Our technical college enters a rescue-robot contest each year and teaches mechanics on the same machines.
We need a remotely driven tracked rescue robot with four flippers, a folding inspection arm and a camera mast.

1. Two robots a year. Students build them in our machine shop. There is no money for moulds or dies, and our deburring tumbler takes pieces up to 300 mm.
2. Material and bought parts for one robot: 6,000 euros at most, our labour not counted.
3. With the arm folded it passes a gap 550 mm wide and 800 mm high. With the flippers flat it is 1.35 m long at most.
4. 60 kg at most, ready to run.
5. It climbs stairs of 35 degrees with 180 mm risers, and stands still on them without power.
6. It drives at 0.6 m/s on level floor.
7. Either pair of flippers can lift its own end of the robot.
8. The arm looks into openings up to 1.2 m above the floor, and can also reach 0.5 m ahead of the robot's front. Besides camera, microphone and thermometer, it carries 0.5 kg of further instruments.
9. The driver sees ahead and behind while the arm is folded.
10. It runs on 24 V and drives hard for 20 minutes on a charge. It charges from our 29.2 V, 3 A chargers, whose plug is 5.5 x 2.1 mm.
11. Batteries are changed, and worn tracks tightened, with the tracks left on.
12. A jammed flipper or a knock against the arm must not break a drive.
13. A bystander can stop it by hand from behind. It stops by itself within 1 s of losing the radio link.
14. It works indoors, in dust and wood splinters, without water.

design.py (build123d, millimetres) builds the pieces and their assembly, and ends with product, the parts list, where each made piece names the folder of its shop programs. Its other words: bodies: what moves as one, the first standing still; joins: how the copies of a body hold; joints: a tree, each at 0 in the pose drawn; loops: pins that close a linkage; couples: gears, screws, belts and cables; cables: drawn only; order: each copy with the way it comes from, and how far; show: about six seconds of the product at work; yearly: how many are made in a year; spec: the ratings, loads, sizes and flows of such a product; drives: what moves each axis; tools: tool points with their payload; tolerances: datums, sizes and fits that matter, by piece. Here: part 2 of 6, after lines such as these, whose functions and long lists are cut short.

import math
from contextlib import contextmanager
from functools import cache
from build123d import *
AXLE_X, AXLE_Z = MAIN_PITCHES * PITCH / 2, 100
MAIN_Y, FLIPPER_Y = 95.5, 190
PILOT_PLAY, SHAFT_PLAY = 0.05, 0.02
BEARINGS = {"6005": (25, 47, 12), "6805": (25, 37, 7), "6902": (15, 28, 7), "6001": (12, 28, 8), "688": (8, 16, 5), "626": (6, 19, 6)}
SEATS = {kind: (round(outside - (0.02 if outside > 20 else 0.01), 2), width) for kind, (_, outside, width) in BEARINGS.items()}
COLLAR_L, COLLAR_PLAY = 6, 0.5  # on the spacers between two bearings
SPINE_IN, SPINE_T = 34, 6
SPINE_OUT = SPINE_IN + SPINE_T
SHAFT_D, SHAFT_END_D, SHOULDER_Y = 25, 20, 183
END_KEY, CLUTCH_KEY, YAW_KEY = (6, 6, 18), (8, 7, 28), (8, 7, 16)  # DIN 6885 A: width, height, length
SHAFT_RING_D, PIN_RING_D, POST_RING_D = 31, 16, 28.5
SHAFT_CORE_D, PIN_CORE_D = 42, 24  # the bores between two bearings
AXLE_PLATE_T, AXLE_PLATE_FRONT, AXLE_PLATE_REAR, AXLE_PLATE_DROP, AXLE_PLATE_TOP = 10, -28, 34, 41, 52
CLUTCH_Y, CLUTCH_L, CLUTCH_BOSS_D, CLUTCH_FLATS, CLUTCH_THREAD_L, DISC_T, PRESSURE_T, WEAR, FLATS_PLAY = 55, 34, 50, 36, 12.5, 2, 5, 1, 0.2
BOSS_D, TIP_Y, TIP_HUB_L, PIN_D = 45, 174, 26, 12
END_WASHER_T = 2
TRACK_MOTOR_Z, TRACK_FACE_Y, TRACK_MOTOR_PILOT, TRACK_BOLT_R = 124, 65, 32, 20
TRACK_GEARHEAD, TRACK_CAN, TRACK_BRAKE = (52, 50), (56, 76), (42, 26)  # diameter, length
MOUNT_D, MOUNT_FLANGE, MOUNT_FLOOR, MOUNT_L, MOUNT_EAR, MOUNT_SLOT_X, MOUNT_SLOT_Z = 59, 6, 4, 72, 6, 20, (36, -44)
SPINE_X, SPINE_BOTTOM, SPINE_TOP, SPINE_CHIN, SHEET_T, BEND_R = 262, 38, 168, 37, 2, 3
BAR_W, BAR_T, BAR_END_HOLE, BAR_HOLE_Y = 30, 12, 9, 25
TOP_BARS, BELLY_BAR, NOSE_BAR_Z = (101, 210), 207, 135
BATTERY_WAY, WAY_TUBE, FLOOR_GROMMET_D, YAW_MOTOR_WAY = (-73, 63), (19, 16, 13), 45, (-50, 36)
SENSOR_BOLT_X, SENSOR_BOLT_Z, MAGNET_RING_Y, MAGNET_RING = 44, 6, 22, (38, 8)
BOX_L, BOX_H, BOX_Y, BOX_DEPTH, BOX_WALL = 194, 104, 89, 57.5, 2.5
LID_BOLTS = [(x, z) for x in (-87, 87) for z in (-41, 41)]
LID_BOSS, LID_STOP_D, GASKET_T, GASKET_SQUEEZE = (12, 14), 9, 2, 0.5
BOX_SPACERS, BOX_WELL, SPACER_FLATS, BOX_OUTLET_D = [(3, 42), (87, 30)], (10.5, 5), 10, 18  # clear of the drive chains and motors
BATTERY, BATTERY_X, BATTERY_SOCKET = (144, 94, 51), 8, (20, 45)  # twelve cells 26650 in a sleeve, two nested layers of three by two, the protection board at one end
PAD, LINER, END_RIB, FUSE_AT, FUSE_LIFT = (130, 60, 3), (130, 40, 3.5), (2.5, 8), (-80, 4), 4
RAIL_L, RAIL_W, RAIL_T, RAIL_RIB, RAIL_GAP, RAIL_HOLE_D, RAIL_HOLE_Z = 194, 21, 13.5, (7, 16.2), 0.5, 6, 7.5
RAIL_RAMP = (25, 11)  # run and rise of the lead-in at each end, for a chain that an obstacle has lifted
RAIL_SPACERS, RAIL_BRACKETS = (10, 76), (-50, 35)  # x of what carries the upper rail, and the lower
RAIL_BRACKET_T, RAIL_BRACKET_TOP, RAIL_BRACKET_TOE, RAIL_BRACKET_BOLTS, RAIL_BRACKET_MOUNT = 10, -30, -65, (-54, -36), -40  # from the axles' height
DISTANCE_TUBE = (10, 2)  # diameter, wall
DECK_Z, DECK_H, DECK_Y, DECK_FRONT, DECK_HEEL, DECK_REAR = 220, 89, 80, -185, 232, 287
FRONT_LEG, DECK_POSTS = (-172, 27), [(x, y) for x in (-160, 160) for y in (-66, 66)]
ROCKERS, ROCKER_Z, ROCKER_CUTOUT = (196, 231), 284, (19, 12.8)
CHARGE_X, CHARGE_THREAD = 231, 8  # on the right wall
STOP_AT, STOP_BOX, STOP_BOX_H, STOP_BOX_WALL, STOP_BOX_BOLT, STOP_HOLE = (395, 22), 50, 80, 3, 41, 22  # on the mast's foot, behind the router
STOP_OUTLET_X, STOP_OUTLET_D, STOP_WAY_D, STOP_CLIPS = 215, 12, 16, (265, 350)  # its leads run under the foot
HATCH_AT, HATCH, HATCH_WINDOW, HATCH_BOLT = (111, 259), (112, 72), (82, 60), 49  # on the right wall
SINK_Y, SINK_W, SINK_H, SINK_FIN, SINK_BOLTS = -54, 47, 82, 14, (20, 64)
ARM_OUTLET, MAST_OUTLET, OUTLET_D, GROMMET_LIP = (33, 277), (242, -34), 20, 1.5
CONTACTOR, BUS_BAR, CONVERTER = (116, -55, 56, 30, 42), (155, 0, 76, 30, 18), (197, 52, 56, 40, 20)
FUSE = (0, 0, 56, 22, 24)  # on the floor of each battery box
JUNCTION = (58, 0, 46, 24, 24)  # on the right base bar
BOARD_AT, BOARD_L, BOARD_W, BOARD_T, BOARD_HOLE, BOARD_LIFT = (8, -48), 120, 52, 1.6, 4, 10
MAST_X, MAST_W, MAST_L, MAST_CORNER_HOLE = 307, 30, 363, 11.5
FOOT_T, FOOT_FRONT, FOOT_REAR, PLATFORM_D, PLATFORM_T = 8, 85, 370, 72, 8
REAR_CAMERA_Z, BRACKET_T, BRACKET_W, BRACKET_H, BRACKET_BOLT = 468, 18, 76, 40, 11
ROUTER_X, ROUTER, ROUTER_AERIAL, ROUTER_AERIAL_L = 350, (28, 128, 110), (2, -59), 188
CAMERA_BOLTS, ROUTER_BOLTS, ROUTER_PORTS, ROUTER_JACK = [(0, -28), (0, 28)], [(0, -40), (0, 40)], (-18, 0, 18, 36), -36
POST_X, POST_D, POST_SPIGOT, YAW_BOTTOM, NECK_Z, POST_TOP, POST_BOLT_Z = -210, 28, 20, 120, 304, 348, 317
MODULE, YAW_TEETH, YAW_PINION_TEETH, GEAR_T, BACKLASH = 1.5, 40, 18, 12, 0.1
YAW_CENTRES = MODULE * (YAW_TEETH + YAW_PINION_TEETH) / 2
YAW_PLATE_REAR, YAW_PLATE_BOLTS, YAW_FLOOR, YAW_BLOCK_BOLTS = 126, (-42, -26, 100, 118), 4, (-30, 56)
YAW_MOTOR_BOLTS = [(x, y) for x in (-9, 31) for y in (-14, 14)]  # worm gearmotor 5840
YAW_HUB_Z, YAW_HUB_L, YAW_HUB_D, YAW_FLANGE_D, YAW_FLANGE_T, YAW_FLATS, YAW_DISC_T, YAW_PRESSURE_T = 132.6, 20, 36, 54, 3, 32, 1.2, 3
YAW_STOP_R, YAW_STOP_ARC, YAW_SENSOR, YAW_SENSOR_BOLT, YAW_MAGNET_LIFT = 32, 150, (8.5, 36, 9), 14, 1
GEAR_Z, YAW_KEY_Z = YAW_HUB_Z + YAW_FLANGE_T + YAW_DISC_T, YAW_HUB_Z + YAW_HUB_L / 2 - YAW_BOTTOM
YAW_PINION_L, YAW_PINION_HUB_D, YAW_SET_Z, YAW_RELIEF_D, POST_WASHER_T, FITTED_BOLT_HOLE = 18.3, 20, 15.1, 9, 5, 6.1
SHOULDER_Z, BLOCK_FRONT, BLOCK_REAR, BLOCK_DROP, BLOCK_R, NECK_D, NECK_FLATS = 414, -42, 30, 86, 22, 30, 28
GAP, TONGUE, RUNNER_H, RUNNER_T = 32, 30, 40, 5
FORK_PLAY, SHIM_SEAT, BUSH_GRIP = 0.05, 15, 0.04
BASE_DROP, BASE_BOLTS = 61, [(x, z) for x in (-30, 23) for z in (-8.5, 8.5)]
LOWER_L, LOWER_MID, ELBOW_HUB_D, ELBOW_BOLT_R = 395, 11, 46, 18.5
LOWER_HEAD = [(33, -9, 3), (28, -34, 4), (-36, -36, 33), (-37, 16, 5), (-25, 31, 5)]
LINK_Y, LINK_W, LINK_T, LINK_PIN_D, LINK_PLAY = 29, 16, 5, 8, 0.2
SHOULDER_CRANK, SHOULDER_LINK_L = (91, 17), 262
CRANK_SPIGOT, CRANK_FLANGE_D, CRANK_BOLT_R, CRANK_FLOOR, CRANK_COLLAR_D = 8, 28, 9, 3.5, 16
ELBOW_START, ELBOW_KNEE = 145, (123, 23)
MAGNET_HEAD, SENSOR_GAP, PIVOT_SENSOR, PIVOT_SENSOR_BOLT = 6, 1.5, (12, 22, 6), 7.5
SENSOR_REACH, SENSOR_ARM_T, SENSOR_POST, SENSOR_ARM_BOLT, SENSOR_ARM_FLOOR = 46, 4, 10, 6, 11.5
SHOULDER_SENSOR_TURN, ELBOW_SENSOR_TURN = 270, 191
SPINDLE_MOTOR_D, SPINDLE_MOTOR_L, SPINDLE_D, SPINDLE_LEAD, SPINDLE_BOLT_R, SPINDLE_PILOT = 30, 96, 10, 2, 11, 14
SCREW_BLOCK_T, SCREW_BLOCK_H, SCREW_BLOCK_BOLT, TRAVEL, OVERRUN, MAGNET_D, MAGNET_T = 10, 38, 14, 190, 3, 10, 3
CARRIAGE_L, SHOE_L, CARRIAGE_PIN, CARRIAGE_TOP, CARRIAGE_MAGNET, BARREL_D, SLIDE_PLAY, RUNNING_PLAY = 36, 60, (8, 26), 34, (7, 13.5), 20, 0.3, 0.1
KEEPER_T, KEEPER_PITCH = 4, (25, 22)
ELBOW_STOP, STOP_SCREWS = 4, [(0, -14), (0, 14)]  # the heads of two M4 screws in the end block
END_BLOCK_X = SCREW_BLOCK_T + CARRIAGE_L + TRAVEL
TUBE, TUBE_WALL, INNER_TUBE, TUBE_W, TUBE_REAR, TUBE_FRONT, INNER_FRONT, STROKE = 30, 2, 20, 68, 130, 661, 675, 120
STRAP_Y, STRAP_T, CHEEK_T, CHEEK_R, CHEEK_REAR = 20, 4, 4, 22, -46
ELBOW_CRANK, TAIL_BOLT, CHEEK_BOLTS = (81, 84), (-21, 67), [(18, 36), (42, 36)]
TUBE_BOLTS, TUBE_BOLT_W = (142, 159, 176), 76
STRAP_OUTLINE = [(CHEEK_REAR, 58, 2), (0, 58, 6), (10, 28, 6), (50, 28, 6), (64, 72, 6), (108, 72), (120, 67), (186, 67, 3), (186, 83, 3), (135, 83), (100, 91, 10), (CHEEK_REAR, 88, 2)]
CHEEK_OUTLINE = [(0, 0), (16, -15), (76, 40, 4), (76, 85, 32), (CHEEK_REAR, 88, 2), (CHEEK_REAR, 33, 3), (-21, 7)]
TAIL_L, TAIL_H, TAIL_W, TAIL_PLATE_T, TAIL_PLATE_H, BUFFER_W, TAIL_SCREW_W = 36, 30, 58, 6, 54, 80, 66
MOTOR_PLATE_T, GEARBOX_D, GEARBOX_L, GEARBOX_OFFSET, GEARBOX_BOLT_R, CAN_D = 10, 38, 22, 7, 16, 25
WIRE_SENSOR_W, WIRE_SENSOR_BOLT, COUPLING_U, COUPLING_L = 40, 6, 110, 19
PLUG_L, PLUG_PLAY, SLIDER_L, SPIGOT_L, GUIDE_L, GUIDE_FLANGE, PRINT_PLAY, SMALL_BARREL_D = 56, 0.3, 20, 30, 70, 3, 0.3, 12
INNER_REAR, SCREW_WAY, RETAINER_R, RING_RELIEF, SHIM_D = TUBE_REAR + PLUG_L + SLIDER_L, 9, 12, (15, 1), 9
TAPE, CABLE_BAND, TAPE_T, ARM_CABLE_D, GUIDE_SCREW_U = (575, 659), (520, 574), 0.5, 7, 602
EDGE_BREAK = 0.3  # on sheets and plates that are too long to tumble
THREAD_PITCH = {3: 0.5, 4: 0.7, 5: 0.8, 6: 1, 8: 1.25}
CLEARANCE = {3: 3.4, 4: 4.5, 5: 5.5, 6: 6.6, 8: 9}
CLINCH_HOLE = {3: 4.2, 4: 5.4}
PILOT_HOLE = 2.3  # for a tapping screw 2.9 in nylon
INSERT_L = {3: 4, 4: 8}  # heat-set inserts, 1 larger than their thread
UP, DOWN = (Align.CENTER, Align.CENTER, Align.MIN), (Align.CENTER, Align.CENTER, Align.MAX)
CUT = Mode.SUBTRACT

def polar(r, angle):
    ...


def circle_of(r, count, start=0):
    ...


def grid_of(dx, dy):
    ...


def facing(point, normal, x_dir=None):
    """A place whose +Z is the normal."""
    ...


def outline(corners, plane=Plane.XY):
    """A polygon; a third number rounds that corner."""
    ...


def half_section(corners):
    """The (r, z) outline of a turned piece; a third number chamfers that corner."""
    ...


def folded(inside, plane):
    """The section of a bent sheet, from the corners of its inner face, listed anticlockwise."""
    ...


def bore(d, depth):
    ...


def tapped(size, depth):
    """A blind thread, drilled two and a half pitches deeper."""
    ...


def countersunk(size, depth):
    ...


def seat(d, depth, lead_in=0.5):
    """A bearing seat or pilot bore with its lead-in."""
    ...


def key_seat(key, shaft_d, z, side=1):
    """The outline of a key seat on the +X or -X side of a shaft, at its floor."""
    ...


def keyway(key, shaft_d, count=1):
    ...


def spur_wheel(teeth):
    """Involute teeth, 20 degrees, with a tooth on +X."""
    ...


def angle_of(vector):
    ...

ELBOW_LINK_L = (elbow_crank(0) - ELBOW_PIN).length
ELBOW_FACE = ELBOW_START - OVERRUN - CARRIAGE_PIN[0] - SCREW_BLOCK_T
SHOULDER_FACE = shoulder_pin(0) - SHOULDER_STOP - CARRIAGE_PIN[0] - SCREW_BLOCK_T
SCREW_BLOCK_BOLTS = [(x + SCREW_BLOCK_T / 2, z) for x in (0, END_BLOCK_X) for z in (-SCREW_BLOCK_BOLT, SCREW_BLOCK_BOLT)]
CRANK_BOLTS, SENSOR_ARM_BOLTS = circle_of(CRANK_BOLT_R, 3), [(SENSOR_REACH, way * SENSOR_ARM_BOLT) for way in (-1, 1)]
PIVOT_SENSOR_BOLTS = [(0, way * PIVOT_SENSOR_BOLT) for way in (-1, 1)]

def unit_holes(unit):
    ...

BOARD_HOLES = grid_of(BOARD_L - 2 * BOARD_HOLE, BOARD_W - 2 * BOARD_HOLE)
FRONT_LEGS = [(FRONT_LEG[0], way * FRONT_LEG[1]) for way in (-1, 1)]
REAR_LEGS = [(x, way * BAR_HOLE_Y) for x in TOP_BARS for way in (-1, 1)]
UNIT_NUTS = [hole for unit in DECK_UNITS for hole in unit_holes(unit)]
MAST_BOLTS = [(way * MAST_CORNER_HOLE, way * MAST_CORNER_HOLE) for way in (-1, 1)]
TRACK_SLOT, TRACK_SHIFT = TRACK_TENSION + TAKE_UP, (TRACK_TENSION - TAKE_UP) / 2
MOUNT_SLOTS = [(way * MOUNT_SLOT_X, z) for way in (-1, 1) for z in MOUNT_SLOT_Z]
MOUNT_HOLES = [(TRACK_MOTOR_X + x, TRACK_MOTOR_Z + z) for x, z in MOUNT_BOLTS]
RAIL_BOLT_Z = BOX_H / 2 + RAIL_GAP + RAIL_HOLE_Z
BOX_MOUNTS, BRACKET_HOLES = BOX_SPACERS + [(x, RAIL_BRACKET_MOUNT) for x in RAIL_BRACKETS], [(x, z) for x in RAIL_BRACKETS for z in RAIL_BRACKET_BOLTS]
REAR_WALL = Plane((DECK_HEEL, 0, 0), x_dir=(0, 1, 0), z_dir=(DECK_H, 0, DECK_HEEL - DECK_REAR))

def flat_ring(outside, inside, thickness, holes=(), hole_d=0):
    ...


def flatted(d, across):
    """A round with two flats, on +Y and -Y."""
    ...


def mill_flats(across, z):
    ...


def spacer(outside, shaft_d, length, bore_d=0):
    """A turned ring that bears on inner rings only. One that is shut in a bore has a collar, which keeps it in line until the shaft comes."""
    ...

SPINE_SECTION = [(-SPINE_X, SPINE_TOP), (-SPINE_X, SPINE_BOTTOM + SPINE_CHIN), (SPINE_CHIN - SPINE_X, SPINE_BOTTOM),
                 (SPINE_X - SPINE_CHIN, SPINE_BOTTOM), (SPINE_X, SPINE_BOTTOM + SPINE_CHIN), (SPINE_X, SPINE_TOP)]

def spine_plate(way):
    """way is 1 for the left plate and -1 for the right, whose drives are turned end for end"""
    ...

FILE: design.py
@cache
def make_left_spine_plate():
    return spine_plate(1)


@cache
def make_right_spine_plate():
    return spine_plate(-1)


def side_holes(xs, half_width, z):
    return Locations(*[facing((x, way * half_width, z), (0, way, 0)) for x in xs for way in (-1, 1)])


def cross_bar(hole_y, hole_d):
    with BuildPart() as bar:
        Box(BAR_W, 2 * SPINE_IN, BAR_T, align=DOWN)
        with side_holes((-BAR_END_HOLE, BAR_END_HOLE), SPINE_IN, -BAR_T / 2):
            tapped(5, 11)
        with Locations((0, -hole_y), (0, hole_y)):
            bore(hole_d, BAR_T)
    return bar.part


@cache
def make_cross_bar():
    return cross_bar(BAR_HOLE_Y, 5)


DRAW_BOLT_Y = SPINE_IN - AXLE_PLATE_T / 2


@cache
def make_draw_bar():
    """The take-up's two draw bolts bear on it; the clamp bolts then hold the axle"""
    return cross_bar(DRAW_BOLT_Y, CLEARANCE[5])


# Places on the belly pan's inner face, over the cross bars
PAN_SPOTS = [facing((way * BELLY_BAR, 0, SPINE_BOTTOM), (0, 0, -1), (1, 0, 0)) for way in (-1, 1)] + [facing((way * SPINE_X, 0, NOSE_BAR_Z), (way, 0, 0), (0, 0, 1)) for way in (-1, 1)]


@cache
def make_belly_pan():
    with BuildPart() as pan:
        extrude(folded(SPINE_SECTION, Plane.XZ), SPINE_OUT, both=True)
        with Locations(*PAN_SPOTS), Locations((0, -BAR_HOLE_Y, SHEET_T), (0, BAR_HOLE_Y, SHEET_T)):
            bore(CLEARANCE[5], SHEET_T)
    return pan.part


@cache
def make_spine_cover():
    with BuildPart() as cover:
        with BuildSketch():
            add(outline([(x, y, 2) for x, y in [(POST_X + YAW_PLATE_REAR + 0.5, -SPINE_OUT), (SPINE_X, -SPINE_OUT), (SPINE_X, SPINE_OUT), (POST_X + YAW_PLATE_REAR + 0.5, SPINE_OUT)]]))
            with Locations(*REAR_LEGS):
                Circle(CLEARANCE[5] / 2, mode=CUT)
            Circle(FLOOR_GROMMET_D / 2, mode=CUT)
            # The yaw motor lies in a notch
            with Locations((POST_X + YAW_PLATE_REAR, 0)):
                RectangleRounded(2 * (YAW_MOTOR_WAY[0] - POST_X - YAW_PLATE_REAR), YAW_MOTOR_WAY[1], 3, mode=CUT)
        extrude(amount=SHEET_T)
    return cover.part


MOUNT_T = TRACK_FACE_Y + MOUNT_FLOOR - SPINE_OUT


@cache
def make_motor_mount():
    """A cup for the gearhead, on a flange whose slots set the chain's tension"""
    (top, bottom), half, slant = MOUNT_SLOT_Z, MOUNT_L / 2, 20
    side = [(half, bottom - MOUNT_EAR, 3), (half, bottom + MOUNT_EAR, 3), (half - slant, bottom + MOUNT_EAR + slant), (half - slant, top - MOUNT_EAR - slant), (half, top - MOUNT_EAR, 3), (half, top + MOUNT_EAR, 3)]
    with BuildPart() as mount:
        with BuildSketch() as flange:
            add(outline(side + [(-c[0], *c[1:]) for c in reversed(side)]))
            Circle(MOUNT_D / 2)
            fillet([v for v in flange.vertices() if abs(math.hypot(v.X, v.Y) - MOUNT_D / 2) < 0.01 and abs(v.Y) > 1], 6.5)
            with Locations(*MOUNT_SLOTS):
                SlotCenterToCenter(TRACK_SLOT, CLEARANCE[5], mode=CUT)
        extrude(amount=MOUNT_FLANGE)
        Cylinder(MOUNT_D / 2, MOUNT_T, align=UP)
        with Locations(facing((0, 0, 0), (0, 0, -1))):
            seat(TRACK_GEARHEAD[0] + 1, MOUNT_T - MOUNT_FLOOR)
        Hole(TRACK_MOTOR_PILOT / 2)
        with Locations(*circle_of(TRACK_BOLT_R, 4)):
            Hole(CLEARANCE[5] / 2)
    return mount.part


BOX_OUTLET, BOX_SEAT_Y, RAIL_Y = (BATTERY_WAY[0], BATTERY_WAY[1] - AXLE_Z), BOX_Y - BOX_WELL[1], MAIN_Y - RAIL_RIB[0] / 2
RAILS = {way: facing((0, way * (BOX_H / 2 + RAIL_GAP), MAIN_Y - BOX_Y), (0, way, 0), (-way, 0, 0)) for way in (-1, 1)}
FUSE_SEAT, BATTERY_BACK = Pos(*FUSE_AT, BOX_WALL + FUSE_LIFT) * Rot(0, 0, 90), BOX_DEPTH - GASKET_T - BATTERY[2]


@cache
def make_battery_box():
    """A closed nylon tub, open toward +Z. Its screws lie in wells under the floor, so no metal comes near the pack; the lid seats on four stops."""
    rim, (boss, boss_l), (well_d, well) = BOX_DEPTH - GASKET_T + GASKET_SQUEEZE, LID_BOSS, BOX_WELL
    length, height = BOX_L - 2 * BOX_WALL, BOX_H - 2 * BOX_WALL
    with BuildPart() as box:
        with BuildSketch():
            RectangleRounded(BOX_L, BOX_H, 3)
        extrude(amount=rim)
        with BuildSketch(Plane.XY.offset(BOX_WALL)):
            RectangleRounded(length, height, 1)
        extrude(amount=rim, mode=CUT)
        # All that is inside
        with BuildSketch(Plane.XY.offset(rim)):
            for x, y in LID_BOLTS:
                with Locations((x + math.copysign(1.5, x), y + math.copysign(2, y))):
                    RectangleRounded(boss + 1, boss + 2, 3)
        extrude(amount=-boss_l)
        with Locations((0, 0, BOX_DEPTH)), Locations(*LID_BOLTS):
            Cylinder(LID_STOP_D / 2, GASKET_T, align=DOWN)
            bore(4 + 1, INSERT_L[4] + 1)
        with Locations((BATTERY_X, 0, BATTERY_BACK)), GridLocations(BATTERY[0] + 1 + END_RIB[0], height - END_RIB[1], 2, 2):
            Box(*END_RIB, rim - boss_l - BATTERY_BACK, align=UP)
        with Locations(*BOX_MOUNTS):
            Cylinder(well_d / 2 + BOX_WALL, well, align=DOWN)
        with Locations((0, 0, BOX_WALL)):
            with Locations(*BOX_MOUNTS):
                bore(well_d, well)
                bore(CLEARANCE[5], well + BOX_WALL)
            with Locations(BOX_OUTLET):
                bore(BOX_OUTLET_D, BOX_WALL)
        with Locations(FUSE_SEAT):
            Box(*FUSE[2:4], FUSE_LIFT, align=DOWN)
            with Locations(*unit_holes(FUSE)):
                bore(3 + 1, INSERT_L[3] + 1.5)
    return box.part


def lid_sheet(thickness, hole_d):
    with BuildPart() as lid:
        with BuildSketch():
            RectangleRounded(BOX_L, BOX_H, 3)
            with Locations(*LID_BOLTS):
                Circle(hole_d / 2, mode=CUT)
        extrude(amount=thickness)
    return lid.part


@cache
def make_battery_lid():
    return lid_sheet(SHEET_T, CLEARANCE[4])


@cache
def make_lid_gasket():
    """Closed-cell foam over the whole lid: the box's rim squeezes it by a quarter, and it keeps the pack off the metal"""
    return lid_sheet(GASKET_T, LID_STOP_D + 0.5)


def pillar(d, length, thread):
    with BuildPart() as post:
        Cylinder(d / 2, length, align=UP)
        with Locations(facing((0, 0, 0), (0, 0, -1)), (0, 0, length)):
            tapped(thread, 10)
    return post.part


@cache
def make_deck_post():
    return pillar(10, DECK_H - 2 * SHEET_T, 5)


def distance_tube(length):
    return flat_ring(DISTANCE_TUBE[0], DISTANCE_TUBE[0] - 2 * DISTANCE_TUBE[1], length)


def hexagon_spacer(out):
    """Screws on to a stud in the spine plate."""
    length = out - SPINE_OUT
    with BuildPart() as post:
        with BuildSketch():
            RegularPolygon(SPACER_FLATS / 2, 6, major_radius=False)
        extrude(amount=length)
        with Locations(facing((0, 0, 0), (0, 0, -1)), (0, 0, length)):
            tapped(5, 15)
    return post.part


@cache
def make_box_spacer():
    return hexagon_spacer(BOX_SEAT_Y)


@cache
def make_rail_spacer():
    return hexagon_spacer(RAIL_Y)


@cache
def make_rail_bracket():
    """Takes the load of the lower rail to the spine, and carries the battery box. X runs outward from the spine plate"""
    seat_x, toe_x, step = BOX_SEAT_Y - SPINE_OUT, RAIL_Y - SPINE_OUT, -BOX_H / 2 - RAIL_GAP
    corners = [(0, SPINE_BOTTOM - AXLE_Z), (toe_x, RAIL_BRACKET_TOE), (toe_x, step), (seat_x, step, 4.5), (seat_x, RAIL_BRACKET_TOP), (0, RAIL_BRACKET_TOP)]
    with BuildPart() as bracket:
        extrude(outline(corners), RAIL_BRACKET_T / 2, both=True)
        with Locations(*[facing((0, z, 0), (-1, 0, 0)) for z in RAIL_BRACKET_BOLTS], facing((seat_x, RAIL_BRACKET_MOUNT, 0), (1, 0, 0)), facing((toe_x, -RAIL_BOLT_Z, 0), (1, 0, 0))):
            tapped(5, 15.5)
    return bracket.part


@cache
def make_cable_tube():
    """Guards the battery's leads between its box and the spine; a grommet in the box grips its outer spigot"""
    (body, spigot, inside), wall = [d / 2 for d in WAY_TUBE], BOX_Y - SPINE_OUT
    spigot, shoulder, end = spigot - PILOT_PLAY, wall - GROMMET_LIP, wall + BOX_WALL + GROMMET_LIP
    with BuildPart() as tube:
        revolve(half_section([(inside, -SPINE_T, 0.6), (spigot, -SPINE_T, 0.4), (spigot, 0), (body, 0, 0.3), (body, shoulder, 0.3), (spigot, shoulder), (spigot, end, 0.6), (inside, end, 0.6)]), Axis.Z)
    return tube.part


@cache
def make_front_leg():
    return distance_tube(DECK_Z - SPINE_TOP)


@cache
def make_rear_leg():
    return distance_tube(DECK_Z - FOOT_T - SPINE_TOP - SHEET_T)


def foam(length, width, thickness):
    with BuildPart() as pad:
        with BuildSketch():
            RectangleRounded(length, width, 5)
        extrude(amount=thickness)
    return pad.part


@cache
def make_battery_pad():
    """Behind the battery, squeezed by a third as the lid closes"""
    return foam(*PAD)


@cache
def make_battery_liner():
    """Over and under the battery, which squeezes it as it goes in"""
    return foam(*LINER)


@cache
def make_guide_rail():
    """The main chain's rollers run on its rib, which stands between the link plates and holds the chain in line"""
    (rib_w, rib_h), (run, rise), half = RAIL_RIB, RAIL_RAMP, RAIL_L / 2
    # It is screwed on through two of its holes; two more let a key through to the track motor's upper screws
    holes = [*RAIL_BRACKETS, *[-x for x in RAIL_SPACERS], *[-x for x, z in MOUNT_HOLES if z > AXLE_Z]]
    with BuildPart() as rail:
        extrude(outline([(-half, 0), (half, 0), (half, rib_h - rise), (half - run, rib_h), (run - half, rib_h), (-half, rib_h - rise)], Plane.XZ.offset(rib_w / 2)), RAIL_W, dir=(0, 1, 0))
        with Locations((0, rib_w / 2, RAIL_T)):
            Box(RAIL_L, RAIL_W, RAIL_T, align=(Align.CENTER, Align.MIN, Align.MIN), mode=CUT)
        with Locations(*[facing((x, 0, RAIL_HOLE_Z), (0, 1, 0)) for x in holes]):
            Hole(RAIL_HOLE_D / 2)
    return rail.part


TRAY_FRONT, TRAY_H = DECK_FRONT + 2, DECK_H - SHEET_T - BEND_R
CHARGE_SOCKET = facing((CHARGE_X, DECK_Y, ROCKER_Z - DECK_Z), (0, 1, 0))
HATCH_SEAT = facing((HATCH_AT[0], DECK_Y, HATCH_AT[1] - DECK_Z), (0, 1, 0), (-1, 0, 0))
HATCH_BOLTS, STOP_BOX_BOLTS = [(-HATCH_BOLT, 0), (HATCH_BOLT, 0)], grid_of(STOP_BOX_BOLT, STOP_BOX_BOLT)
ARM_GROMMET = facing((TRAY_FRONT, ARM_OUTLET[0], ARM_OUTLET[1] - DECK_Z), (-1, 0, 0))


@cache
def make_deck_tray():
    wall = lambda z: (REAR_WALL.offset(-SHEET_T).origin.X + (z - REAR_WALL.offset(-SHEET_T).origin.Z) * (DECK_REAR - DECK_HEEL) / DECK_H, z)
    with BuildPart() as tray:
        extrude(folded([(TRAY_FRONT + SHEET_T, TRAY_H), (TRAY_FRONT + SHEET_T, SHEET_T), wall(SHEET_T), wall(TRAY_H)], Plane.XZ), DECK_Y - SHEET_T - 0.6, both=True)
        with Locations((0, 0, SHEET_T)):
            with Locations(*FRONT_LEGS, *REAR_LEGS, *DECK_POSTS):
                bore(CLEARANCE[5], SHEET_T)
            bore(FLOOR_GROMMET_D, SHEET_T)
            with Locations((STOP_OUTLET_X, 0)):
                bore(STOP_OUTLET_D, SHEET_T)
            with Locations(*UNIT_NUTS):
                bore(CLINCH_HOLE[3], SHEET_T)
            with Locations(BOARD_AT), Locations(*BOARD_HOLES):
                bore(CLINCH_HOLE[3], SHEET_T)
        with Locations(ARM_GROMMET):
            bore(OUTLET_D, SHEET_T)
        with Locations(*[facing((TRAY_FRONT, SINK_Y, SHEET_T + z), (-1, 0, 0)) for z in SINK_BOLTS]):
            bore(CLEARANCE[3], SHEET_T)
    return tray.part


@cache
def deck_cover_sheet():
    half, top = DECK_Y - SHEET_T, DECK_H - SHEET_T
    with BuildPart() as cover:
        extrude(folded([(half, 0), (half, top), (-half, top), (-half, 0)], Plane.YZ.offset(DECK_FRONT)), DECK_REAR - DECK_FRONT, dir=(1, 0, 0))
        extrude(outline([(DECK_HEEL + 2, 0), (DECK_REAR, 0), (DECK_REAR, top - 2 * BEND_R)], Plane.XZ), DECK_Y, both=True, mode=CUT)
        with Locations((0, 0, DECK_H)):
            with Locations(*DECK_POSTS):
                bore(CLEARANCE[5], SHEET_T)
            with Locations(MAST_OUTLET):
                bore(OUTLET_D, SHEET_T)
        with Locations(*[(x, -DECK_Y, ROCKER_Z - DECK_Z) for x in ROCKERS]):
            Box(ROCKER_CUTOUT[0], 2 * SHEET_T, ROCKER_CUTOUT[1], mode=CUT)
        with Locations(CHARGE_SOCKET):
            bore(CHARGE_THREAD + 0.3, SHEET_T)
        with BuildSketch(Plane(HATCH_SEAT)):
            RectangleRounded(*HATCH_WINDOW, 6)
            with Locations(*HATCH_BOLTS):
                Circle(CLINCH_HOLE[4] / 2)
        extrude(amount=-SHEET_T, mode=CUT)
    return cover.part


@cache
def make_deck_cover():
    """Its rim is broken on both faces"""
    with BuildPart() as cover:
        add(deck_cover_sheet())
        skins = cover.faces().sort_by(SortBy.AREA)[-10:]  # three walls and two bends, inside and outside
        borders = [edge for skin in skins for edge in skin.outer_wire().edges()]
        chamfer([edge for edge in borders if borders.count(edge) == 1], EDGE_BREAK)
    return cover.part


@cache
def make_deck_hatch():
    """The deck's fuses lie right behind it, and are changed with the arm folded"""
    with BuildPart() as hatch:
        with BuildSketch():
            RectangleRounded(*HATCH, 6)
            with Locations(*HATCH_BOLTS):
                Circle(CLEARANCE[4] / 2, mode=CUT)
        extrude(amount=SHEET_T)
    return hatch.part


@cache
def make_stop_box():
    """Holds the stop button at the tail, between the flippers, more than 100 mm from every track and out of the arm's reach"""
    inside = STOP_BOX - 2 * STOP_BOX_WALL
    with BuildPart() as box:
        with BuildSketch():
            RectangleRounded(STOP_BOX, STOP_BOX, 3)
        extrude(amount=STOP_BOX_H)
        chamfer(box.faces().sort_by(Axis.Z)[-1].edges(), 1.5)
        Box(inside, inside, STOP_BOX_H - STOP_BOX_WALL, align=UP, mode=CUT)
        with Locations(*STOP_BOX_BOLTS):
            Cylinder(4, 10, align=UP)
        with Locations(*[facing((x, y, 0), (0, 0, -1)) for x, y in STOP_BOX_BOLTS]):
            bore(PILOT_HOLE, 10)
        with Locations((0, 0, STOP_BOX_H)):
            bore(STOP_HOLE + PRINT_PLAY, STOP_BOX_WALL)
    return box.part


def sink_section():
    with BuildSketch() as sketch:
        Rectangle(SINK_W, 5, align=(Align.CENTER, Align.MIN))
        with GridLocations((SINK_W - 3) / 3, 0, 4, 1):
            Rectangle(3, SINK_FIN, align=(Align.CENTER, Align.MIN))
    return sketch.sketch


@cache
def make_heat_sink():
    """On the front wall, beside the track driver."""
    with BuildPart() as sink:
        extrude(sink_section(), SINK_H)
        with Locations(*[facing((0, 0, z), (0, -1, 0)) for z in SINK_BOLTS]):
            bore(3, 5)
    return sink.part


@cache
def make_mast_foot():
    (end, right), left = [at + STOP_BOX / 2 + 1 for at in STOP_AT], STOP_AT[1] - STOP_BOX / 2 - 1
    side = [(FOOT_FRONT, 36, 5), (MAST_X - 20, 36, 20), (ROUTER_X - 16, ROUTER[1] / 2, 5), (FOOT_REAR, ROUTER[1] / 2, 5)]
    with BuildPart() as foot:
        with BuildSketch():
            add(outline([(x, -y, r) for x, y, r in side] + [(FOOT_REAR, left, 8), (end, left, 4), (end, right, 4)] + side[::-1]))
            with Locations(*REAR_LEGS):
                Circle(CLEARANCE[5] / 2, mode=CUT)
            with Locations((MAST_X, 0), *unit_holes(BUS_BAR)):
                Circle(CLEARANCE[8] / 2, mode=CUT)
            with Locations(*[(MAST_X + x, y) for x, y in MAST_BOLTS], *[(ROUTER_X + x, y) for x, y in ROUTER_BOLTS]):
                Circle(CLEARANCE[4] / 2, mode=CUT)
            with Locations((STOP_OUTLET_X, 0), STOP_AT):
                Circle(STOP_WAY_D / 2, mode=CUT)
            with Locations(STOP_AT), Locations(*STOP_BOX_BOLTS):
                Circle(CLEARANCE[3] / 2, mode=CUT)
        extrude(amount=FOOT_T)
    return foot.part


def mast_section():
    """Slotted profile 30 x 30, slot 8."""
    half = MAST_W / 2
    side = [(half + 1, 4), (half - 2, 4), (half - 2, 8), (half - 4.5, 8), (half - 9, 3.5)]
    with BuildSketch() as sketch:
        RectangleRounded(MAST_W, MAST_W, 2)
        with PolarLocations(0, 4):
            Polygon(*side, *[(x, -y) for x, y in reversed(side)], align=None, mode=CUT)
        Circle((8 - THREAD_PITCH[8]) / 2, mode=CUT)
        with Locations(*grid_of(2 * MAST_CORNER_HOLE, 2 * MAST_CORNER_HOLE)):
            Circle((4 - THREAD_PITCH[4]) / 2, mode=CUT)
    return sketch.sketch


@cache
def make_mast():
    with BuildPart() as mast:
        extrude(mast_section(), MAST_L)
        with Locations(facing((0, 0, 0), (0, 0, -1)), (0, 0, MAST_L)):
            bore(8, 18)
        with Locations(*[facing((x, y, 0), (0, 0, -1)) for x, y in MAST_BOLTS]):
            bore(4, 12)
    return mast.part


@cache
def make_camera_platform():
    with BuildPart() as platform:
        Cylinder(PLATFORM_D / 2, PLATFORM_T, align=UP)
        with Locations((0, 0, PLATFORM_T)):
            countersunk(8, PLATFORM_T)
            with Locations(*CAMERA_BOLTS):
                bore(CLEARANCE[4], PLATFORM_T)
    return platform.part


@cache
def make_camera_bracket():
    with BuildPart() as bracket:
        Box(BRACKET_H, BRACKET_W, BRACKET_T, align=UP)
        with Locations((0, 0, BRACKET_T)):
            with Locations((-BRACKET_BOLT, 0), (BRACKET_BOLT, 0)):
                countersunk(6, BRACKET_T)
            with Locations(*CAMERA_BOLTS):
                bore(CLEARANCE[4], BRACKET_T)
    return bracket.part


# ---------------------------------------------------------------- made pieces: yaw, shoulder and lower link


def yaw_seat(kind="6805"):
    outside, width = SEATS[kind]
    seat(outside, width)
    bore(round(outside) - 3, BAR_T)


YAW_SENSOR_X = MAGNET_RING[0] / 2 + 1 + YAW_SENSOR[0] / 2
YAW_SENSOR_HOLES = [(0, -YAW_SENSOR_BOLT), (0, YAW_SENSOR_BOLT)]

@cache
def make_yaw_plate():
    front = -SPINE_X - POST_X
    with BuildPart() as plate:
        with Locations(((front + YAW_PLATE_REAR) / 2, 0)):
            Box(YAW_PLATE_REAR - front, 2 * SPINE_IN, BAR_T, align=DOWN)
        yaw_seat()
        with BuildSketch():
            with Locations((YAW_CENTRES + 15, 0)):
                RectangleRounded(60, 41, 4.5)
            with Locations((YAW_PLATE_REAR - 20, 0)):
                Rectangle(60, 33)
        extrude(amount=YAW_FLOOR - BAR_T, mode=CUT)
        with Locations((YAW_CENTRES, 0)):
            bore(12, BAR_T)
            with Locations(*YAW_MOTOR_BOLTS):
                bore(CLEARANCE[4], BAR_T)
        with Locations(*[(x - POST_X, y) for x, y in FRONT_LEGS], (-YAW_STOP_R, 0)):
            bore(5, BAR_T)
        with Locations((YAW_SENSOR_X, 0)), Locations(*YAW_SENSOR_HOLES):
            tapped(3, 8.5)
        with side_holes(YAW_PLATE_BOLTS, SPINE_IN, -BAR_T / 2):
            tapped(5, 11)
    return plate.part


@cache
def make_yaw_block():
    front, rear = YAW_BLOCK_BOLTS[0] - 6, YAW_BLOCK_BOLTS[1] + 6
    with BuildPart() as block:
        with Locations(((front + rear) / 2, 0)):
            Box(rear - front, 2 * SPINE_IN, BAR_T, align=DOWN)
        yaw_seat()
        with Locations((YAW_CENTRES, 0)):
            yaw_seat("6902")
        with side_holes(YAW_BLOCK_BOLTS, SPINE_IN, -BAR_T / 2):
            tapped(5, 11)
    return block.part


@cache
def make_post():
    journal, spigot = (SHAFT_D - SHAFT_PLAY) / 2, (POST_SPIGOT - SHAFT_PLAY) / 2
    foot, neck, top = SPINE_TOP - YAW_BOTTOM, NECK_Z - YAW_BOTTOM, POST_TOP - YAW_BOTTOM
    with BuildPart() as post:
        revolve(half_section([(0, 0), (journal, 0, 0.7), (journal, foot), (POST_D / 2, foot), (POST_D / 2, neck, 0.5), (spigot, neck), (spigot, top, 1), (0, top)]), Axis.Z)
        extrude(key_seat(YAW_KEY, SHAFT_D, YAW_KEY_Z), YAW_KEY[1], mode=CUT)
        with Locations(facing((0, 0, 0), (0, 0, -1))):
            tapped(6, 13)
        with Locations(facing((0, 0, POST_BOLT_Z - YAW_BOTTOM), (0, 1, 0))):
            Hole(FITTED_BOLT_HOLE / 2)
    return post.part


@cache
def make_post_washer():
    with BuildPart() as washer:
        Cylinder(POST_RING_D / 2, POST_WASHER_T, align=UP)
        with Locations((0, 0, POST_WASHER_T)):
            countersunk(6, POST_WASHER_T)
    return washer.part


@cache
def make_post_spacer():
    """The upper one is faced, or shimmed, to set the yaw clutch's slip"""
    return spacer(POST_RING_D, SHAFT_D, YAW_HUB_Z - YAW_BOTTOM - BEARINGS["6805"][2])


YAW_FLATS_Z = YAW_FLANGE_T + 2 * YAW_DISC_T + GEAR_T - WEAR


@cache
def make_yaw_hub():
    """The yaw gear slips between two discs on this hub, so that a knock spares the worm and the arm can be pushed aside without current"""
    # The post's washer seats on the post's end, and so presses the spring by 0.45 mm, to 930 N: 13 N m, or 5.9 N m on the gearmotor
    inside, sleeve, flange = SHAFT_D / 2, (YAW_HUB_D - PILOT_PLAY) / 2, YAW_FLANGE_D / 2
    with BuildPart() as hub:
        revolve(half_section([(inside, 0, 0.5), (flange, 0, 0.3), (flange, YAW_FLANGE_T, 0.3), (sleeve, YAW_FLANGE_T), (sleeve, YAW_HUB_L, 0.5), (inside, YAW_HUB_L, 0.5)]), Axis.Z)
        keyway(YAW_KEY, SHAFT_D)
        mill_flats(YAW_FLATS, YAW_FLATS_Z)
    return hub.part


@cache
def make_yaw_disc():
    return flat_ring(YAW_FLANGE_D, YAW_HUB_D + 0.3, YAW_DISC_T)


@cache
def make_yaw_pressure_plate():
    """Its wide sector meets a screw's head 97 degrees to either side, before the conduit is taut"""
    with BuildPart() as plate:
        with BuildSketch():
            Circle(YAW_STOP_R)
            Polygon((0, 0), *[tuple(polar(2 * YAW_STOP_R, 180 + share * YAW_STOP_ARC))[:2] for share in (-0.5, 0, 0.5)], align=None, mode=Mode.INTERSECT)
            Circle(YAW_FLANGE_D / 2)
            add(flatted(YAW_HUB_D + FLATS_PLAY, YAW_FLATS + FLATS_PLAY), mode=CUT)
        extrude(amount=YAW_PRESSURE_T)
    return plate.part


YAW_SHAFT_D, YAW_SHAFT_FLAT, YAW_JOURNAL_L = 8, 1, GEAR_Z - YAW_BOTTOM


def gear_blank(rim_d):
    return half_section([(YAW_HUB_D / 2, 0, 0.5), (rim_d / 2, 0), (rim_d / 2, GEAR_T), (YAW_HUB_D / 2, GEAR_T, 0.5)])


def yaw_pinion_blank(rim_d):
    journal, hub = (BEARINGS["6902"][0] - SHAFT_PLAY) / 2, YAW_PINION_HUB_D / 2
    return half_section([(3, -YAW_JOURNAL_L), (journal, -YAW_JOURNAL_L, 0.7), (journal, 0), (rim_d / 2, 0), (rim_d / 2, GEAR_T), (hub, GEAR_T), (hub, YAW_PINION_L, 0.5), (3, YAW_PINION_L, 0.5)])


def gear(teeth, blank, core_d):
    with BuildPart() as wheel:
        revolve(blank(core_d + 2), Axis.Z)
        with BuildSketch():
            add(spur_wheel(teeth))
            Circle(core_d / 2, mode=CUT)
        extrude(amount=GEAR_T)
    return wheel.part


@cache
def make_yaw_gear():
    return gear(YAW_TEETH, gear_blank, YAW_HUB_D + 4)


def d_bore():
    """Fits the yaw motor's flatted shaft."""
    with BuildSketch() as sketch:
        Circle((YAW_SHAFT_D + PILOT_PLAY) / 2)
        with Locations(((YAW_SHAFT_D + PILOT_PLAY) / 2 - YAW_SHAFT_FLAT, 0)):
            Rectangle(YAW_SHAFT_D, YAW_SHAFT_D, align=(Align.MIN, Align.CENTER), mode=CUT)
    return sketch.sketch


@cache
def make_yaw_pinion():
    """Its teeth lie between the motor's shaft and a journal of its own"""
    with BuildPart() as wheel:
        add(gear(YAW_PINION_TEETH, yaw_pinion_blank, YAW_PINION_HUB_D))
        extrude(d_bore(), YAW_PINION_L, mode=CUT)
        with Locations(facing((0, 0, -YAW_JOURNAL_L), (0, 0, -1))):
            bore(YAW_RELIEF_D, YAW_JOURNAL_L)
        with Locations(facing((YAW_PINION_HUB_D / 2, 0, YAW_SET_Z), (1, 0, 0))):
            bore(4, YAW_PINION_HUB_D / 2)
    return wheel.part


@cache
def make_shoulder_block():
    """X runs rearward, Y up and Z across; the origin is on the shoulder axis."""
    outside = SEATS["6001"][0]
    step, neck = RUNNER_H / 2 - BASE_DROP, SHOULDER_Z - NECK_Z
    with BuildPart() as block:
        with BuildSketch():
            add(outline([(BLOCK_FRONT, -BLOCK_DROP, 3), (BLOCK_REAR, -BLOCK_DROP, 3), (BLOCK_REAR, step), (BLOCK_R, 4), (BLOCK_R - 4, BLOCK_R, 16), (-12, BLOCK_R, 16), (BLOCK_FRONT, -5, 4)]))
        extrude(amount=GAP / 2, both=True)
        with Locations(facing((0, -BLOCK_DROP, 0), (0, -1, 0))):
            Cylinder(NECK_D / 2, neck - BLOCK_DROP, align=UP)
        for way in (-1, 1):
            with Locations((0, step, way * (TONGUE / 2 + 5))):
                Box(120, 80, 10, align=(Align.CENTER, Align.MIN, Align.CENTER), mode=CUT)
            with Locations((0, -BLOCK_DROP, way * (NECK_FLATS / 2 + 5))):
                Box(NECK_D, neck, 10, align=(Align.CENTER, Align.MAX, Align.CENTER), mode=CUT)
            with Locations(facing((0, 0, way * TONGUE / 2), (0, 0, way))):
                seat(outside, TONGUE / 2)
        with Locations(facing((0, BLOCK_R, 0), (0, 1, 0))):
            bore(4, BLOCK_R)
        with Locations(facing((0, -neck, 0), (0, -1, 0))):
            seat(POST_SPIGOT, POST_TOP - NECK_Z + 1)
        with Locations((0, POST_BOLT_Z - SHOULDER_Z)):
            Hole(FITTED_BOLT_HOLE / 2)
        with Locations(*[(x, z - BASE_DROP) for x, z in BASE_BOLTS]):
            Hole(5 / 2)
    return block.part


def base_bar(tapped_holes=()):
    """The carriage runs on its long edges, which are milled and hard anodised."""
    rear = SHOULDER_FACE + END_BLOCK_X + SCREW_BLOCK_T + 2
    with BuildPart() as bar:
        with BuildSketch():
            with Locations(((BLOCK_FRONT + rear) / 2, 0)):
                RectangleRounded(rear - BLOCK_FRONT, RUNNER_H, 2)
            with Locations(*[(SHOULDER_FACE + x, z) for x, z in SCREW_BLOCK_BOLTS]):
                Circle(CLEARANCE[4] / 2, mode=CUT)
            if tapped_holes:
                with Locations(*tapped_holes):
                    Circle(3 / 2, mode=CUT)
        extrude(amount=RUNNER_T)
        with Locations((0, 0, RUNNER_T)), Locations(*BASE_BOLTS):
            countersunk(5, RUNNER_T)
    return bar.part


@cache
def make_base_bar():
    return base_bar()


@cache
def make_right_base_bar():
    """Carries the junction box and the shoulder's sensor; its Y runs down"""
    return base_bar(unit_holes(JUNCTION) + [(x, reach - BASE_DROP) for reach, x in SENSOR_ARM_BOLTS])


@cache
def make_lower_link_plate():
    """The carriage runs on its long edges, which are milled and hard anodised."""
    with BuildPart() as plate:
        with BuildSketch():
            add(outline([(LOWER_L, LOWER_MID + RUNNER_H / 2), *reversed(LOWER_HEAD), (LOWER_L, LOWER_MID - RUNNER_H / 2)]))
            with Locations((LOWER_L, LOWER_MID)):
                Circle(ELBOW_HUB_D / 2 + 1)
                Circle(PIN_RING_D / 2 + COLLAR_PLAY, mode=CUT)
                with Locations(*circle_of(ELBOW_BOLT_R, 3)):
                    Circle(CLEARANCE[4] / 2, mode=CUT)
            Circle(SHIM_SEAT / 2, mode=CUT)
            with Locations(SHOULDER_CRANK):
                Circle(CRANK_SPIGOT / 2, mode=CUT)
                with Locations(*CRANK_BOLTS):
                    Circle(4 / 2, mode=CUT)
            with Locations((LOWER_L, LOWER_MID)), Locations(Rot(0, 0, ELBOW_SENSOR_TURN)), Locations(*SENSOR_ARM_BOLTS):
                Circle(3 / 2, mode=CUT)
            with Locations(*[(ELBOW_FACE + x, LOWER_MID + z) for x, z in SCREW_BLOCK_BOLTS]):
                Circle(CLEARANCE[4] / 2, mode=CUT)
        extrude(amount=RUNNER_T / 2, both=True)
    return plate.part


@cache
def make_elbow_hub():
    outside, half, floor = SEATS["6001"][0] / 2, GAP / 2, TONGUE / 2 - BEARINGS["6001"][2]
    with BuildPart() as hub:
        revolve(half_section([(outside, -half, 0.5), (ELBOW_HUB_D / 2, -half, 0.5), (ELBOW_HUB_D / 2, half, 0.5), (outside, half, 0.5), (outside, floor),
                              (PIN_CORE_D / 2, floor), (PIN_CORE_D / 2, -floor), (outside, -floor)]), Axis.Z)
        with Locations(*[facing((x, y, way * half), (0, 0, way)) for x, y in circle_of(ELBOW_BOLT_R, 3) for way in (-1, 1)]):
            tapped(4, 9)
    return hub.part


SHOULDER_Y_OUT, ELBOW_Y_OUT = GAP / 2 + RUNNER_T, STRAP_Y + STRAP_T + CHEEK_T


def pivot_pin(half_length):
    half, r = half_length - 0.4, (PIN_D - SHAFT_PLAY) / 2
    with BuildPart() as pin:
        revolve(half_section([(0, -half), (r, -half, 0.5), (r, half, 0.5), (0, half)]), Axis.Z)
        with Locations(facing((0, 0, -half), (0, 0, -1)), (0, 0, half)):
            tapped(6, 12)
    return pin.part


@cache
def make_shoulder_pin():
    return pivot_pin(SHOULDER_Y_OUT)


@cache
def make_elbow_pin():
    return pivot_pin(ELBOW_Y_OUT)


def sensor_lift(pivot_end):
    """From a runner's face to the back of the sensor."""
    return pivot_end + END_WASHER_T + MAGNET_HEAD + SENSOR_GAP + PIVOT_SENSOR[2] - SHOULDER_Y_OUT


def sensor_arm(lift):
    """Stands on a runner at +X, and reaches over the links to the pivot, at the origin."""
    start, end, width = -PIVOT_SENSOR[0] / 2, SENSOR_REACH + SENSOR_POST / 2, PIVOT_SENSOR[1]
    post, top = end - SENSOR_POST, lift + SENSOR_ARM_T
    with BuildPart() as arm:
        extrude(outline([(start, top, 1), (start, lift), (post, lift, 3), (post, 0), (end, 0), (end, top, 1)], Plane.XZ), width / 2, both=True)
        with Locations((0, 0, top)):
            with Locations(*SENSOR_ARM_BOLTS):
                bore(6.2, top - SENSOR_ARM_FLOOR)
            with Locations(*SENSOR_ARM_BOLTS, *PIVOT_SENSOR_BOLTS):
                bore(CLEARANCE[3], top)
    return arm.part


@cache
def make_shoulder_sensor_arm():
    return sensor_arm(sensor_lift(SHOULDER_Y_OUT))


@cache
def make_elbow_sensor_arm():
    return sensor_arm(sensor_lift(ELBOW_Y_OUT))


@cache
def make_pivot_spacer():
    return spacer(PIN_RING_D, PIN_D, TONGUE - 2 * BEARINGS["6001"][2], PIN_CORE_D)


@cache
def make_shoulder_sleeve():
    """Lies between the outer rings, under a set screw"""
    outside, width = SEATS["6001"]
    return spacer(outside - PILOT_PLAY, PIN_CORE_D, TONGUE - 2 * width)


@cache
def make_shoulder_shim():
    """A flanged bush, pressed into the link's plate; the flange leads the fork over the shoulder block"""
    flange, spigot = (GAP - TONGUE) / 2 - FORK_PLAY, (SHIM_SEAT + BUSH_GRIP) / 2
    with BuildPart() as bush:
        revolve(half_section([(PIN_D / 2, -flange, 0.3), (SHIM_SEAT / 2 + 1, -flange, 0.5), (SHIM_SEAT / 2 + 1, 0), (spigot, 0), (spigot, RUNNER_T, 0.4), (PIN_D / 2, RUNNER_T, 0.3)]), Axis.Z)
    return bush.part


@cache
def make_elbow_spacer():
    """Lies in the hole of the link's plate until the pin comes; its chamfer leads the cheek over it"""
    inside, length = PIN_D / 2 + 0.1, STRAP_Y + STRAP_T - TONGUE / 2 - FORK_PLAY
    with BuildPart() as ring:
        revolve(half_section([(inside, 0, 0.3), (PIN_RING_D / 2, 0, 0.3), (PIN_RING_D / 2, length, 0.8), (inside, length, 0.4)]), Axis.Z)
    return ring.part


def screw_block():
    """Lies between two runners, clear of the carriage's shoes; Z runs along the screw, X across."""
    with BuildPart() as block:
        Box(GAP, SCREW_BLOCK_H, SCREW_BLOCK_T, align=UP)
        with Locations(*[facing((way * GAP / 2, y, SCREW_BLOCK_T / 2), (way, 0, 0)) for y in (-SCREW_BLOCK_BOLT, SCREW_BLOCK_BOLT) for way in (-1, 1)]):
            tapped(4, 8)
    return block.part


@cache
def make_motor_block():
    with BuildPart() as block:
        add(screw_block())
        with Locations(facing((0, 0, 0), (0, 0, -1))):
            seat(SPINDLE_PILOT, SCREW_BLOCK_T)
        with Locations((0, 0, SCREW_BLOCK_T)), Locations(*circle_of(SPINDLE_BOLT_R, 4, 45)):
            countersunk(3, SCREW_BLOCK_T)
    return block.part


@cache
def make_end_block():
    outside, width = SEATS["688"]
    with BuildPart() as block:
        add(screw_block())
        with Locations(facing((0, 0, 0), (0, 0, -1))):
            seat(outside, width + 1)
            bore(round(outside) - 3, SCREW_BLOCK_T)
            with Locations(*STOP_SCREWS):
                bore(4, SCREW_BLOCK_T)
    return block.part


KEEPER_FACE, KEEPER_BOLTS = facing((CARRIAGE_L / 2, -RUNNER_H / 2 - RUNNING_PLAY, 0), (0, -1, 0), (1, 0, 0)), grid_of(*KEEPER_PITCH)


@cache
def make_keeper():
    """Holds the carriage on its runners"""
    with BuildPart() as keeper:
        with BuildSketch():
            RectangleRounded(SHOE_L, 2 * SHOULDER_Y_OUT, 2)
        extrude(amount=KEEPER_T)
        with Locations((0, 0, KEEPER_T)), Locations(*KEEPER_BOLTS):
            countersunk(4, KEEPER_T)
    return keeper.part


@cache
def make_carriage():
    """Its long shoe slides on the edges of two runners, and its web hangs between them; X runs along the screw, Y to the pin, Z across"""
    web, edge, head = GAP / 2 - SLIDE_PLAY, RUNNER_H / 2 + RUNNING_PLAY, LINK_Y - LINK_PLAY
    with BuildPart() as carriage:
        with Locations((CARRIAGE_L / 2, 0)):
            Box(CARRIAGE_L, 2 * edge, 2 * web)
            with Locations((0, edge)):
                Box(SHOE_L, CARRIAGE_TOP - edge, 2 * head, align=(Align.CENTER, Align.MIN, Align.CENTER))
            Hole(BARREL_D / 2)
        with Locations(CARRIAGE_PIN):
            Hole(LINK_PIN_D / 2)
        with Locations(facing((0, 0, 0), (-1, 0, 0))):
            bore(SPINDLE_D + 1, CARRIAGE_L)
        with Locations(*[facing((*CARRIAGE_MAGNET, way * web), (0, 0, way)) for way in (-1, 1)]):
            bore(MAGNET_D + 0.2, MAGNET_T)
            with Locations((0, 0, -MAGNET_T)):
                tapped(3, 8)
        with Locations(KEEPER_FACE), Locations(*KEEPER_BOLTS):
            tapped(4, 13)
    return carriage.part


LINK_OUT, CLIP_GROOVE = LINK_Y + LINK_T, (6, 0.75)


@cache
def make_carriage_pin():
    r, groove, start, end = (LINK_PIN_D - PILOT_PLAY) / 2, CLIP_GROOVE[0] / 2, LINK_OUT + 0.1, LINK_OUT + 3
    half = [(0, end), (r, end, 0.5), (r, start + CLIP_GROOVE[1]), (groove, start + CLIP_GROOVE[1]), (groove, start), (r, start)]
    with BuildPart() as pin:
        revolve(half_section(half + [(c[0], -c[1], *c[2:]) for c in reversed(half)]), Axis.Z)
    return pin.part


def crank_pin(face, depth, collar_d, bore_d):
    """A spigot for a reamed hole, a collar that stands on the face, and the link's journal."""
    spigot, r = (CRANK_SPIGOT - SHAFT_PLAY) / 2, (LINK_PIN_D - PILOT_PLAY) / 2
    foot, collar, top = 0.2 - depth, LINK_Y - LINK_PLAY - face, LINK_OUT + LINK_PLAY - face
    return half_section([(bore_d / 2, foot), (spigot, foot, 0.4), (spigot, 0), (collar_d / 2, 0, 0.3), (collar_d / 2, collar, 0.3), (r, collar), (r, top, 0.3), (bore_d / 2, top)])


@cache
def make_shoulder_bush():
    """Its spigot takes the link's pull, 935 N at the peak, and three screws in its flange take the moment"""
    with BuildPart() as bush:
        revolve(crank_pin(SHOULDER_Y_OUT, RUNNER_T, CRANK_FLANGE_D, 0), Axis.Z)
        with Locations((0, 0, LINK_OUT + LINK_PLAY - SHOULDER_Y_OUT)):
            tapped(5, 10.5)
        with Locations((0, 0, LINK_Y - LINK_PLAY - SHOULDER_Y_OUT)), Locations(*CRANK_BOLTS):
            bore(7.5, LINK_Y - LINK_PLAY - SHOULDER_Y_OUT - CRANK_FLOOR)
            bore(CLEARANCE[4], LINK_Y - SHOULDER_Y_OUT)
    return bush.part


@cache
def make_elbow_bush():
    """Its spigot takes the link's pull in the strap; a screw through it into the motor plate holds its collar down."""
    with BuildPart() as bush:
        revolve(crank_pin(STRAP_Y + STRAP_T, STRAP_T, CRANK_COLLAR_D, 5.2), Axis.Z)
    return bush.part


def link(*eyes):
    with BuildPart() as bar:
        with BuildSketch():
            for a, b in zip(eyes, eyes[1:]):
                run = Vector(*b) - Vector(*a)
                with Locations(Vector(*a) + run / 2):
                    SlotCenterToCenter(run.length, LINK_W, rotation=angle_of(run))
            with Locations(eyes[0], eyes[-1]):
                Circle(LINK_PIN_D / 2, mode=CUT)
        extrude(amount=LINK_T / 2, both=True)
    return bar.part


@cache
def make_shoulder_link():
    return link((0, 0), (SHOULDER_LINK_L, 0))


@cache
def make_elbow_link():
    return link((0, 0), ELBOW_KNEE, (ELBOW_LINK_L, 0))


# ---------------------------------------------------------------- made pieces: upper link and head


def cheek(left):
    with BuildPart() as plate:
        with BuildSketch():
            add(outline(CHEEK_OUTLINE))
            Circle(CHEEK_R)
            Circle(PIN_D / 2, mode=CUT)
            with Locations(*CHEEK_BOLTS):
                Circle(4 / 2, mode=CUT)
        extrude(amount=CHEEK_T)
        with Locations((*TAIL_BOLT, CHEEK_T)):
            countersunk(5, CHEEK_T)
        if left:
            mirror(about=Plane.XZ, mode=Mode.REPLACE)
    return plate.part


@cache
def make_left_cheek():
    return cheek(True)


@cache
def make_right_cheek():
    return cheek(False)


@cache
def make_strap():
    """Carries the tube past the telescope's motor to the cheek."""
    with BuildPart() as strap:
        with BuildSketch():
            add(outline(STRAP_OUTLINE))
            with Locations(ELBOW_CRANK):
                Circle(CRANK_SPIGOT / 2, mode=CUT)
            with Locations(TAIL_BOLT):
                Circle(CLEARANCE[5] / 2, mode=CUT)
            with Locations(*CHEEK_BOLTS, *[(u, TUBE_BOLT_W) for u in TUBE_BOLTS]):
                Circle(CLEARANCE[4] / 2, mode=CUT)
        extrude(amount=STRAP_T / 2, both=True)
    return strap.part


@cache
def make_packer():
    with BuildPart() as packer:
        with BuildSketch():
            with Locations((TUBE_BOLTS[1], TUBE_W + TUBE / 2 - TUBE_WALL)):
                RectangleRounded(TUBE_BOLTS[2] - TUBE_BOLTS[0] + 18, 12, 2, align=(Align.CENTER, Align.MAX))
            with Locations(*[(u, TUBE_BOLT_W) for u in TUBE_BOLTS]):
                Circle(CLEARANCE[4] / 2, mode=CUT)
        extrude(amount=(STRAP_Y - TUBE / 2) / 2, both=True)
    return packer.part


@cache
def make_tail_block():
    with BuildPart() as block:
        with Locations((CHEEK_REAR, 0, TAIL_W)):
            Box(TAIL_L, 2 * STRAP_Y, TAIL_H, align=(Align.MIN, Align.CENTER, Align.MIN))
        with side_holes([TAIL_BOLT[0]], STRAP_Y, TAIL_BOLT[1]):
            tapped(5, 13)
        for size, w in ((6, BUFFER_W), (5, TAIL_SCREW_W)):
            with Locations(facing((CHEEK_REAR, 0, w), (-1, 0, 0))):
                tapped(size, 12)
    return block.part


@cache
def make_tail_plate():
    with BuildPart() as plate:
        with BuildSketch():
            with Locations((0, TAIL_W + TAIL_H - TAIL_PLATE_H / 2)):
                RectangleRounded(2 * ELBOW_Y_OUT, TAIL_PLATE_H, 2)
            for size, w in ((6, BUFFER_W), (5, TAIL_SCREW_W)):
                with Locations((0, w)):
                    Circle(CLEARANCE[size] / 2, mode=CUT)
        extrude(amount=TAIL_PLATE_T)
    return plate.part


GEARBOX_W, GEARBOX_U = TUBE_W + GEARBOX_OFFSET, ELBOW_CRANK[0] + MOTOR_PLATE_T / 2
GEARBOX_BOLTS = circle_of(GEARBOX_BOLT_R, 3, 90)


@cache
def make_motor_plate():
    """Clamped between the straps; shoulders under their lower edges keep it from turning."""
    side = [(STRAP_Y + STRAP_T, 28, 3), (STRAP_Y + STRAP_T, 71.8), (STRAP_Y, 71.8), (STRAP_Y, 97, 3)]
    with BuildPart() as plate:
        with BuildSketch():
            add(outline(side + [(-c[0], *c[1:]) for c in reversed(side)]))
            with Locations((0, GEARBOX_W)):
                Circle(CAN_D / 2 + 0.3, mode=CUT)
                with Locations(*GEARBOX_BOLTS):
                    Circle(CLEARANCE[3] / 2, mode=CUT)
            with Locations((-WIRE_SENSOR_BOLT, WIRE_SENSOR_W), (WIRE_SENSOR_BOLT, WIRE_SENSOR_W)):
                Circle(CLEARANCE[3] / 2, mode=CUT)
        extrude(amount=MOTOR_PLATE_T / 2, both=True)
        with Locations(*[facing((way * STRAP_Y, ELBOW_CRANK[1], 0), (way, 0, 0)) for way in (-1, 1)]):
            bore(5, 14)
    return plate.part


def square_tube(size, start, end):
    with BuildPart() as tube:
        with BuildSketch(Plane.YZ.offset(start)):
            RectangleRounded(size, size, TUBE_WALL)
            Rectangle(size - 2 * TUBE_WALL, size - 2 * TUBE_WALL, mode=CUT)
        extrude(amount=end - start)
    return tube.part


BARREL_U, WRIST_SCREW = INNER_REAR + SPIGOT_L / 2, facing((INNER_FRONT - 7, 0, INNER_TUBE / 2), (0, 0, 1))
STOP_SCREW, GUIDE_SCREW = facing((INNER_REAR + STROKE + 2, -TUBE / 2, 0), (0, -1, 0)), facing((GUIDE_SCREW_U, TUBE / 2, 0), (0, 1, 0))


@cache
def make_outer_tube():
    with BuildPart() as tube:
        add(square_tube(TUBE, TUBE_REAR, TUBE_FRONT))
        with side_holes(TUBE_BOLTS, TUBE / 2, TUBE_BOLT_W - TUBE_W):
            bore(CLEARANCE[4], TUBE_WALL)
        with Locations(STOP_SCREW, GUIDE_SCREW):
            bore(CLINCH_HOLE[4], TUBE_WALL)
    return tube.part


@cache
def make_inner_tube():
    with BuildPart() as tube:
        add(square_tube(INNER_TUBE, INNER_REAR, INNER_FRONT))
        with side_holes([BARREL_U], INNER_TUBE / 2, 0):
            bore(SMALL_BARREL_D, TUBE_WALL)
        with Locations(WRIST_SCREW):
            bore(CLEARANCE[3], TUBE_WALL)
    return tube.part


# Two screws whose washers lap the thrust bearing's outer ring
RETAINERS = [facing((TUBE_REAR, y, z), (-1, 0, 0)) for y, z in circle_of(RETAINER_R, 2, 45)]


@cache
def make_tube_plug():
    size, (outside, width) = TUBE - 2 * TUBE_WALL - PLUG_PLAY, SEATS["626"]
    with BuildPart() as plug:
        with BuildSketch(Plane.YZ.offset(TUBE_REAR)):
            RectangleRounded(size, size, 1)
        extrude(amount=PLUG_L)
        with Locations(facing((TUBE_REAR, 0, 0), (-1, 0, 0))):
            seat(outside, width)
            bore(RING_RELIEF[0], width + RING_RELIEF[1])  # only the outer ring lies on the floor
            bore(SCREW_WAY, PLUG_L)
        with Locations(*RETAINERS):
            tapped(3, 6.5)
        with Locations(*[facing((u, size / 2, TUBE_BOLT_W - TUBE_W), (0, 1, 0)) for u in TUBE_BOLTS]):
            bore(4, size)
    return plug.part
